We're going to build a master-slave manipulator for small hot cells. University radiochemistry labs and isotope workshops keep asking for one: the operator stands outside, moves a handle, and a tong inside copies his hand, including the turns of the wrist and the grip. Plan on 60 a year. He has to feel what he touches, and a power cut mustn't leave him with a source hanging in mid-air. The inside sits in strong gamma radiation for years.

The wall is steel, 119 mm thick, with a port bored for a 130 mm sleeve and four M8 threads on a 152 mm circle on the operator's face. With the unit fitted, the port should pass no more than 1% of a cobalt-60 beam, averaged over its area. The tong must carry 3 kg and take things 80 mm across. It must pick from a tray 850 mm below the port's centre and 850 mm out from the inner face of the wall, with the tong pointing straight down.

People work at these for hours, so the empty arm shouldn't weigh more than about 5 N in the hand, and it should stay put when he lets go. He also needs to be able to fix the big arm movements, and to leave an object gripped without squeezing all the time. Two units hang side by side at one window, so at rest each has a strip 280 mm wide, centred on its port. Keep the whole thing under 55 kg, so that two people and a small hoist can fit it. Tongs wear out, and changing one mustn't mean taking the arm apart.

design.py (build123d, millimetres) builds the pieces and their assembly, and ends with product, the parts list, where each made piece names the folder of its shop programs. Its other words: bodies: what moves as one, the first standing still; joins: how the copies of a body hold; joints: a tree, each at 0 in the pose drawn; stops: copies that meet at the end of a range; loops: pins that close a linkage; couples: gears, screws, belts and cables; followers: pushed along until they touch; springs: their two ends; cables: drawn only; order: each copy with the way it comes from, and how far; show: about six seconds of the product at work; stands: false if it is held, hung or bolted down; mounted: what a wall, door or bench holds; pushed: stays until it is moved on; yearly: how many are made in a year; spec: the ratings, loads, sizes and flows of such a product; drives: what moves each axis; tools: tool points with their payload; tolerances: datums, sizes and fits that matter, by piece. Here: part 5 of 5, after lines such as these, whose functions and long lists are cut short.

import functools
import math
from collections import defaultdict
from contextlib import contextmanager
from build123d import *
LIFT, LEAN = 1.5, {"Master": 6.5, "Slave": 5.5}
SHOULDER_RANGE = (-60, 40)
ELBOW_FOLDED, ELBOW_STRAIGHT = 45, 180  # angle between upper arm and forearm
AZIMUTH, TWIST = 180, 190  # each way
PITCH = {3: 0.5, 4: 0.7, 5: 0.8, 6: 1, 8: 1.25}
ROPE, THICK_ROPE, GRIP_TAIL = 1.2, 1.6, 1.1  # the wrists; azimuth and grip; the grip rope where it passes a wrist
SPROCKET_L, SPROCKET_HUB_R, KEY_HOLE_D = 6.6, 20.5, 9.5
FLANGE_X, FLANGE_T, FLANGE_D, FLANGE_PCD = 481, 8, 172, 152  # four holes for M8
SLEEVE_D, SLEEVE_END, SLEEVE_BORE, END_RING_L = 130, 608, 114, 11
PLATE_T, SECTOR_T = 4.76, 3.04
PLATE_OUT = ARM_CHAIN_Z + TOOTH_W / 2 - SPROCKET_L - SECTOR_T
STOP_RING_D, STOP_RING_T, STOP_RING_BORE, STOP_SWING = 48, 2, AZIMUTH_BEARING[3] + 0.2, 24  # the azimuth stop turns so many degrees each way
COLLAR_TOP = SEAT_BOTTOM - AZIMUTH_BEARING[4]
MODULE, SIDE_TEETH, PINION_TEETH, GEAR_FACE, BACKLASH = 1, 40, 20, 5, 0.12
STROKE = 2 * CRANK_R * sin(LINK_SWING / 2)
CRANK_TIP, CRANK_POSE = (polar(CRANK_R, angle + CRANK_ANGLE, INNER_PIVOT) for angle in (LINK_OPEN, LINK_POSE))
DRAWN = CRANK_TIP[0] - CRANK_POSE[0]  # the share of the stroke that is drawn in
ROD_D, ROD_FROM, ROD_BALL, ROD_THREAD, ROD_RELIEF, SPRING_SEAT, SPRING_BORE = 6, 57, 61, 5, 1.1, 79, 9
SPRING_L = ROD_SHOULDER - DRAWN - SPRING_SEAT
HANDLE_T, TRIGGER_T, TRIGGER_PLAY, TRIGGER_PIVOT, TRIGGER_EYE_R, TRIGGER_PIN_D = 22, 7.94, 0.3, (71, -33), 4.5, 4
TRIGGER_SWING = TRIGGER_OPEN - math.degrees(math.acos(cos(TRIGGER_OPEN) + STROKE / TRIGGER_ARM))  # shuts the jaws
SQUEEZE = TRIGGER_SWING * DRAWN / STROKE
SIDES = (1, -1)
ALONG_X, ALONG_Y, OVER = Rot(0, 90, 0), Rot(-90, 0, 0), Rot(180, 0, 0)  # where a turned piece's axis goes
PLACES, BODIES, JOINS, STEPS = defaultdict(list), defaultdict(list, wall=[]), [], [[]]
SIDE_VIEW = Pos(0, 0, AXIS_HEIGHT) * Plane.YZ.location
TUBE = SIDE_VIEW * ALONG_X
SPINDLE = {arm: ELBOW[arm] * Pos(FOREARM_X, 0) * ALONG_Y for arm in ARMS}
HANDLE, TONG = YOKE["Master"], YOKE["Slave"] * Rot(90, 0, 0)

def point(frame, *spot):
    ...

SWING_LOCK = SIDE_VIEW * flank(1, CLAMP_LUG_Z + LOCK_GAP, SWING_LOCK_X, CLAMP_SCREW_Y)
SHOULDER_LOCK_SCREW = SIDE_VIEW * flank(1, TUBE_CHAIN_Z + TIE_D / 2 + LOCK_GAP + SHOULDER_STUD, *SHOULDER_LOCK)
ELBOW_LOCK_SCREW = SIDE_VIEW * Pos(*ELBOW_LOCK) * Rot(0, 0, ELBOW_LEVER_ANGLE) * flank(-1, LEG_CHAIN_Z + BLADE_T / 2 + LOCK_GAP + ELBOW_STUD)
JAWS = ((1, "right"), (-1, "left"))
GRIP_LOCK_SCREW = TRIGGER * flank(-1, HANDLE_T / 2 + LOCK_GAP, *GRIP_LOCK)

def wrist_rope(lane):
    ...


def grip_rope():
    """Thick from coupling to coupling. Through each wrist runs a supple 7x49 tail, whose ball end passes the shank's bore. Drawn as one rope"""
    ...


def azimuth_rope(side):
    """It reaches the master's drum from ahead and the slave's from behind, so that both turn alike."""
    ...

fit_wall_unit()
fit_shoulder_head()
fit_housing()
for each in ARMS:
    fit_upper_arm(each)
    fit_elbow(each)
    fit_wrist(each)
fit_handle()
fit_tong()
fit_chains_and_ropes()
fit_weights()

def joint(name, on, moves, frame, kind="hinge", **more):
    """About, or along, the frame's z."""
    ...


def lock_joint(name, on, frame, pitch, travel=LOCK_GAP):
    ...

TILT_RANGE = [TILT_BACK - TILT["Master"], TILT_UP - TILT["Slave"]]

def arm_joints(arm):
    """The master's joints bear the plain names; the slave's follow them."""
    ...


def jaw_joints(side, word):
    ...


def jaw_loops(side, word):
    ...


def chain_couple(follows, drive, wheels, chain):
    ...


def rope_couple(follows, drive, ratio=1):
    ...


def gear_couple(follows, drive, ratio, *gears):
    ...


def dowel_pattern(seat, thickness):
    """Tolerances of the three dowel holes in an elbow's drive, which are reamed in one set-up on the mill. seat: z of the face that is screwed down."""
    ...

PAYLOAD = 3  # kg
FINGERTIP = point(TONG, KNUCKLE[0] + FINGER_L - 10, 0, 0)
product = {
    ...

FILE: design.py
    "joints": [
        joint("swing", "wall", "swing", TUBE * Pos(0, 0, (FLANGE_X + SLEEVE_END) / 2), holds_by="hand"),
        *arm_joints("Master"), *arm_joints("Slave"),
        joint("shoulder weight", "swing", "shoulder weight", SIDE_VIEW), joint("elbow weight", "shoulder weight", "elbow weight", SIDE_VIEW),
        # The range ends where the jaws shut; the trigger goes on to the end of the lock's slot as the rope stretches
        joint("grip", "handle", "trigger", HANDLE * Pos(*TRIGGER_PIVOT) * OVER, range=[-SQUEEZE, TRIGGER_SWING - SQUEEZE], holds_by="hand"),
        joint("crosshead", "tong", "crosshead", TONG * Pos(CRANK_POSE[0], 0) * Rot(0, -90, 0), "slide", range=[-DRAWN, STROKE - DRAWN]),
        *jaw_joints(*JAWS[0]), *jaw_joints(*JAWS[1]),
        joint("azimuth stop", "master elbow", "azimuth stop", SPINDLE["Master"] * Pos(0, 0, COLLAR_TOP), range=[-STOP_SWING, STOP_SWING]),
        lock_joint("swing lock", "wall", SWING_LOCK, PITCH[6]), lock_joint("shoulder lock", "swing", SHOULDER_LOCK_SCREW, PITCH[6]),
        lock_joint("elbow lock", "swing", ELBOW_LOCK_SCREW, PITCH[8]), lock_joint("grip lock", "trigger", GRIP_LOCK_SCREW, PITCH[5]),
    ],
    "stops": [
        *[{"joint": "slave shoulder", "at": angle, "between": ["Slave upper arm-1", "Shoulder head-1"]} for angle in SHOULDER_RANGE],
        {"joint": "elbow", "at": ELBOW_FOLDED - 90 - LEAN["Master"] + LIFT, "between": ["Stop bar-1", "Master upper arm-1"]},
        {"joint": "elbow", "at": ELBOW_STRAIGHT - 90 - LEAN["Master"] + LIFT, "between": ["Master left plate-1", "Stop dowel-1"]},
        *[{"joint": name, "at": side * end, "between": ["Azimuth stop-1", f"Master {word} plate-1"]} for side, word in JAWS for name, end in (("azimuth", -AZIMUTH), ("azimuth stop", -STOP_SWING))],
        *[{"joint": name, "at": side * TWIST, "between": [peg, yoke]} for side in SIDES for name, peg, yoke in (("twist", "Drum peg-1", "Yoke-1"), ("slave twist", "Drum peg-3", "Yoke-2"))],
        {"joint": "tilt", "at": TILT_RANGE[0], "between": ["Yoke-1", "Right wrist half-1"]},
        {"joint": "slave tilt", "at": TILT_RANGE[1], "between": ["Yoke-2", "Right wrist half-2"]},
        {"joint": "grip", "at": -SQUEEZE, "between": ["Trigger-1", "Handle body-1"]},
        {"joint": "crosshead", "at": -DRAWN, "between": ["Crosshead-1", "Dowel 3x16-1"]},
        {"joint": "crosshead", "at": STROKE - DRAWN, "between": ["Jaw pad-1", "Jaw pad-2"]},
    ],
    "loops": [*jaw_loops(*JAWS[0]), *jaw_loops(*JAWS[1])],
    "couples": [
        chain_couple("shoulder weight", "shoulder", ["Short weight sprocket-1", "Sprocket-1"], "Shoulder leg chain"),
        chain_couple("slave shoulder", "shoulder weight", ["Sprocket-2", "Short weight sprocket-1"], "Shoulder tube chain"),
        chain_couple("master idler", "elbow", ["Idler sprocket-1", "Elbow sprocket-1"], "Master elbow chain"),
        chain_couple("elbow weight", "master idler", ["Weight sprocket-1", "Idler sprocket-1"], "Elbow leg chain"),
        chain_couple("slave idler", "elbow weight", ["Idler sprocket-2", "Weight sprocket-1"], "Elbow tube chain"),
        chain_couple("slave elbow", "slave idler", ["Elbow sprocket-2", "Idler sprocket-2"], "Slave elbow chain"),
        rope_couple("slave azimuth", "azimuth"),
        rope_couple("slave tilt", "tilt"),
        gear_couple("master right bevel", "twist", -PINION_TEETH / SIDE_TEETH, "Side bevel-1", "Pinion-1"),
        gear_couple("master left bevel", "twist", PINION_TEETH / SIDE_TEETH, "Side bevel-2", "Pinion-1"),
        rope_couple("slave right bevel", "master right bevel"),
        gear_couple("slave twist", "slave right bevel", -SIDE_TEETH / PINION_TEETH, "Pinion-2", "Side bevel-3"),
        gear_couple("slave left bevel", "slave twist", PINION_TEETH / SIDE_TEETH, "Side bevel-4", "Pinion-2"),
        rope_couple("crosshead", "grip", STROKE / TRIGGER_SWING),
    ],
    "followers": [{"joint": "azimuth stop", "between": ["Azimuth stop-1", "Collar-1"], "pushed": True}],
    "springs": [{"copy": "Tong spring-1", "from": ["tong", point(TONG, SPRING_SEAT, 0, 0)], "to": ["crosshead", point(TONG, SPRING_SEAT + SPRING_L, 0, 0)]}],
    "cables": [{"d": GRIP_TAIL, "finish": "stainless steel", "through": grip_rope()},
               *[{"d": ROPE, "finish": "stainless steel", "through": wrist_rope(lane)} for lane in (-2, -1, 1, 2)],
               *[{"d": THICK_ROPE, "finish": "stainless steel", "through": azimuth_rope(side)} for side in SIDES]],
    "order": STEPS[0],
    "tolerances": {"Elbow sprocket": dowel_pattern(0, SPROCKET_L), "Index sector": dowel_pattern(0, SECTOR_T), "Slave left plate": dowel_pattern(-PLATE_OUT, PLATE_T)},
    "show": [
        {"move": {"shoulder": -35, "elbow": 20, "tilt": 30, "grip": -SQUEEZE}, "seconds": 1.2},
        {"move": {"grip": 0.8 * TRIGGER_SWING - SQUEEZE}, "seconds": 0.5},
        {"move": {"shoulder": 20, "elbow": 0, "tilt": 25, "swing": 18, "azimuth": -50}, "seconds": 1.4},
        {"move": {"twist": 110}, "seconds": 0.8},
        {"move": {"twist": 0, "swing": -12, "azimuth": 30, "shoulder": -25, "elbow": 35, "tilt": 5}, "seconds": 1.4},
        {"move": {"grip": -SQUEEZE}, "seconds": 0.4},
        {"move": {"swing": 0, "shoulder": 0, "elbow": 0, "azimuth": 0, "tilt": 0, "grip": 0}, "seconds": 1},
    ],
    "drives": [],
    "tools": [{"on": "Palm-1", "at": FINGERTIP, "payload_kg": PAYLOAD}],
    "stands": False,
    "mounted": ["Wall sleeve-1"],
    "spec": {"grams": 54100,
             "loads": [{"on": "Palm-1", "newtons": 9.81 * PAYLOAD, "way": [0, 0, -1], "at": FINGERTIP}],
             "mates": [["Wall sleeve-1", f"PCD {FLANGE_PCD}"]]},
}
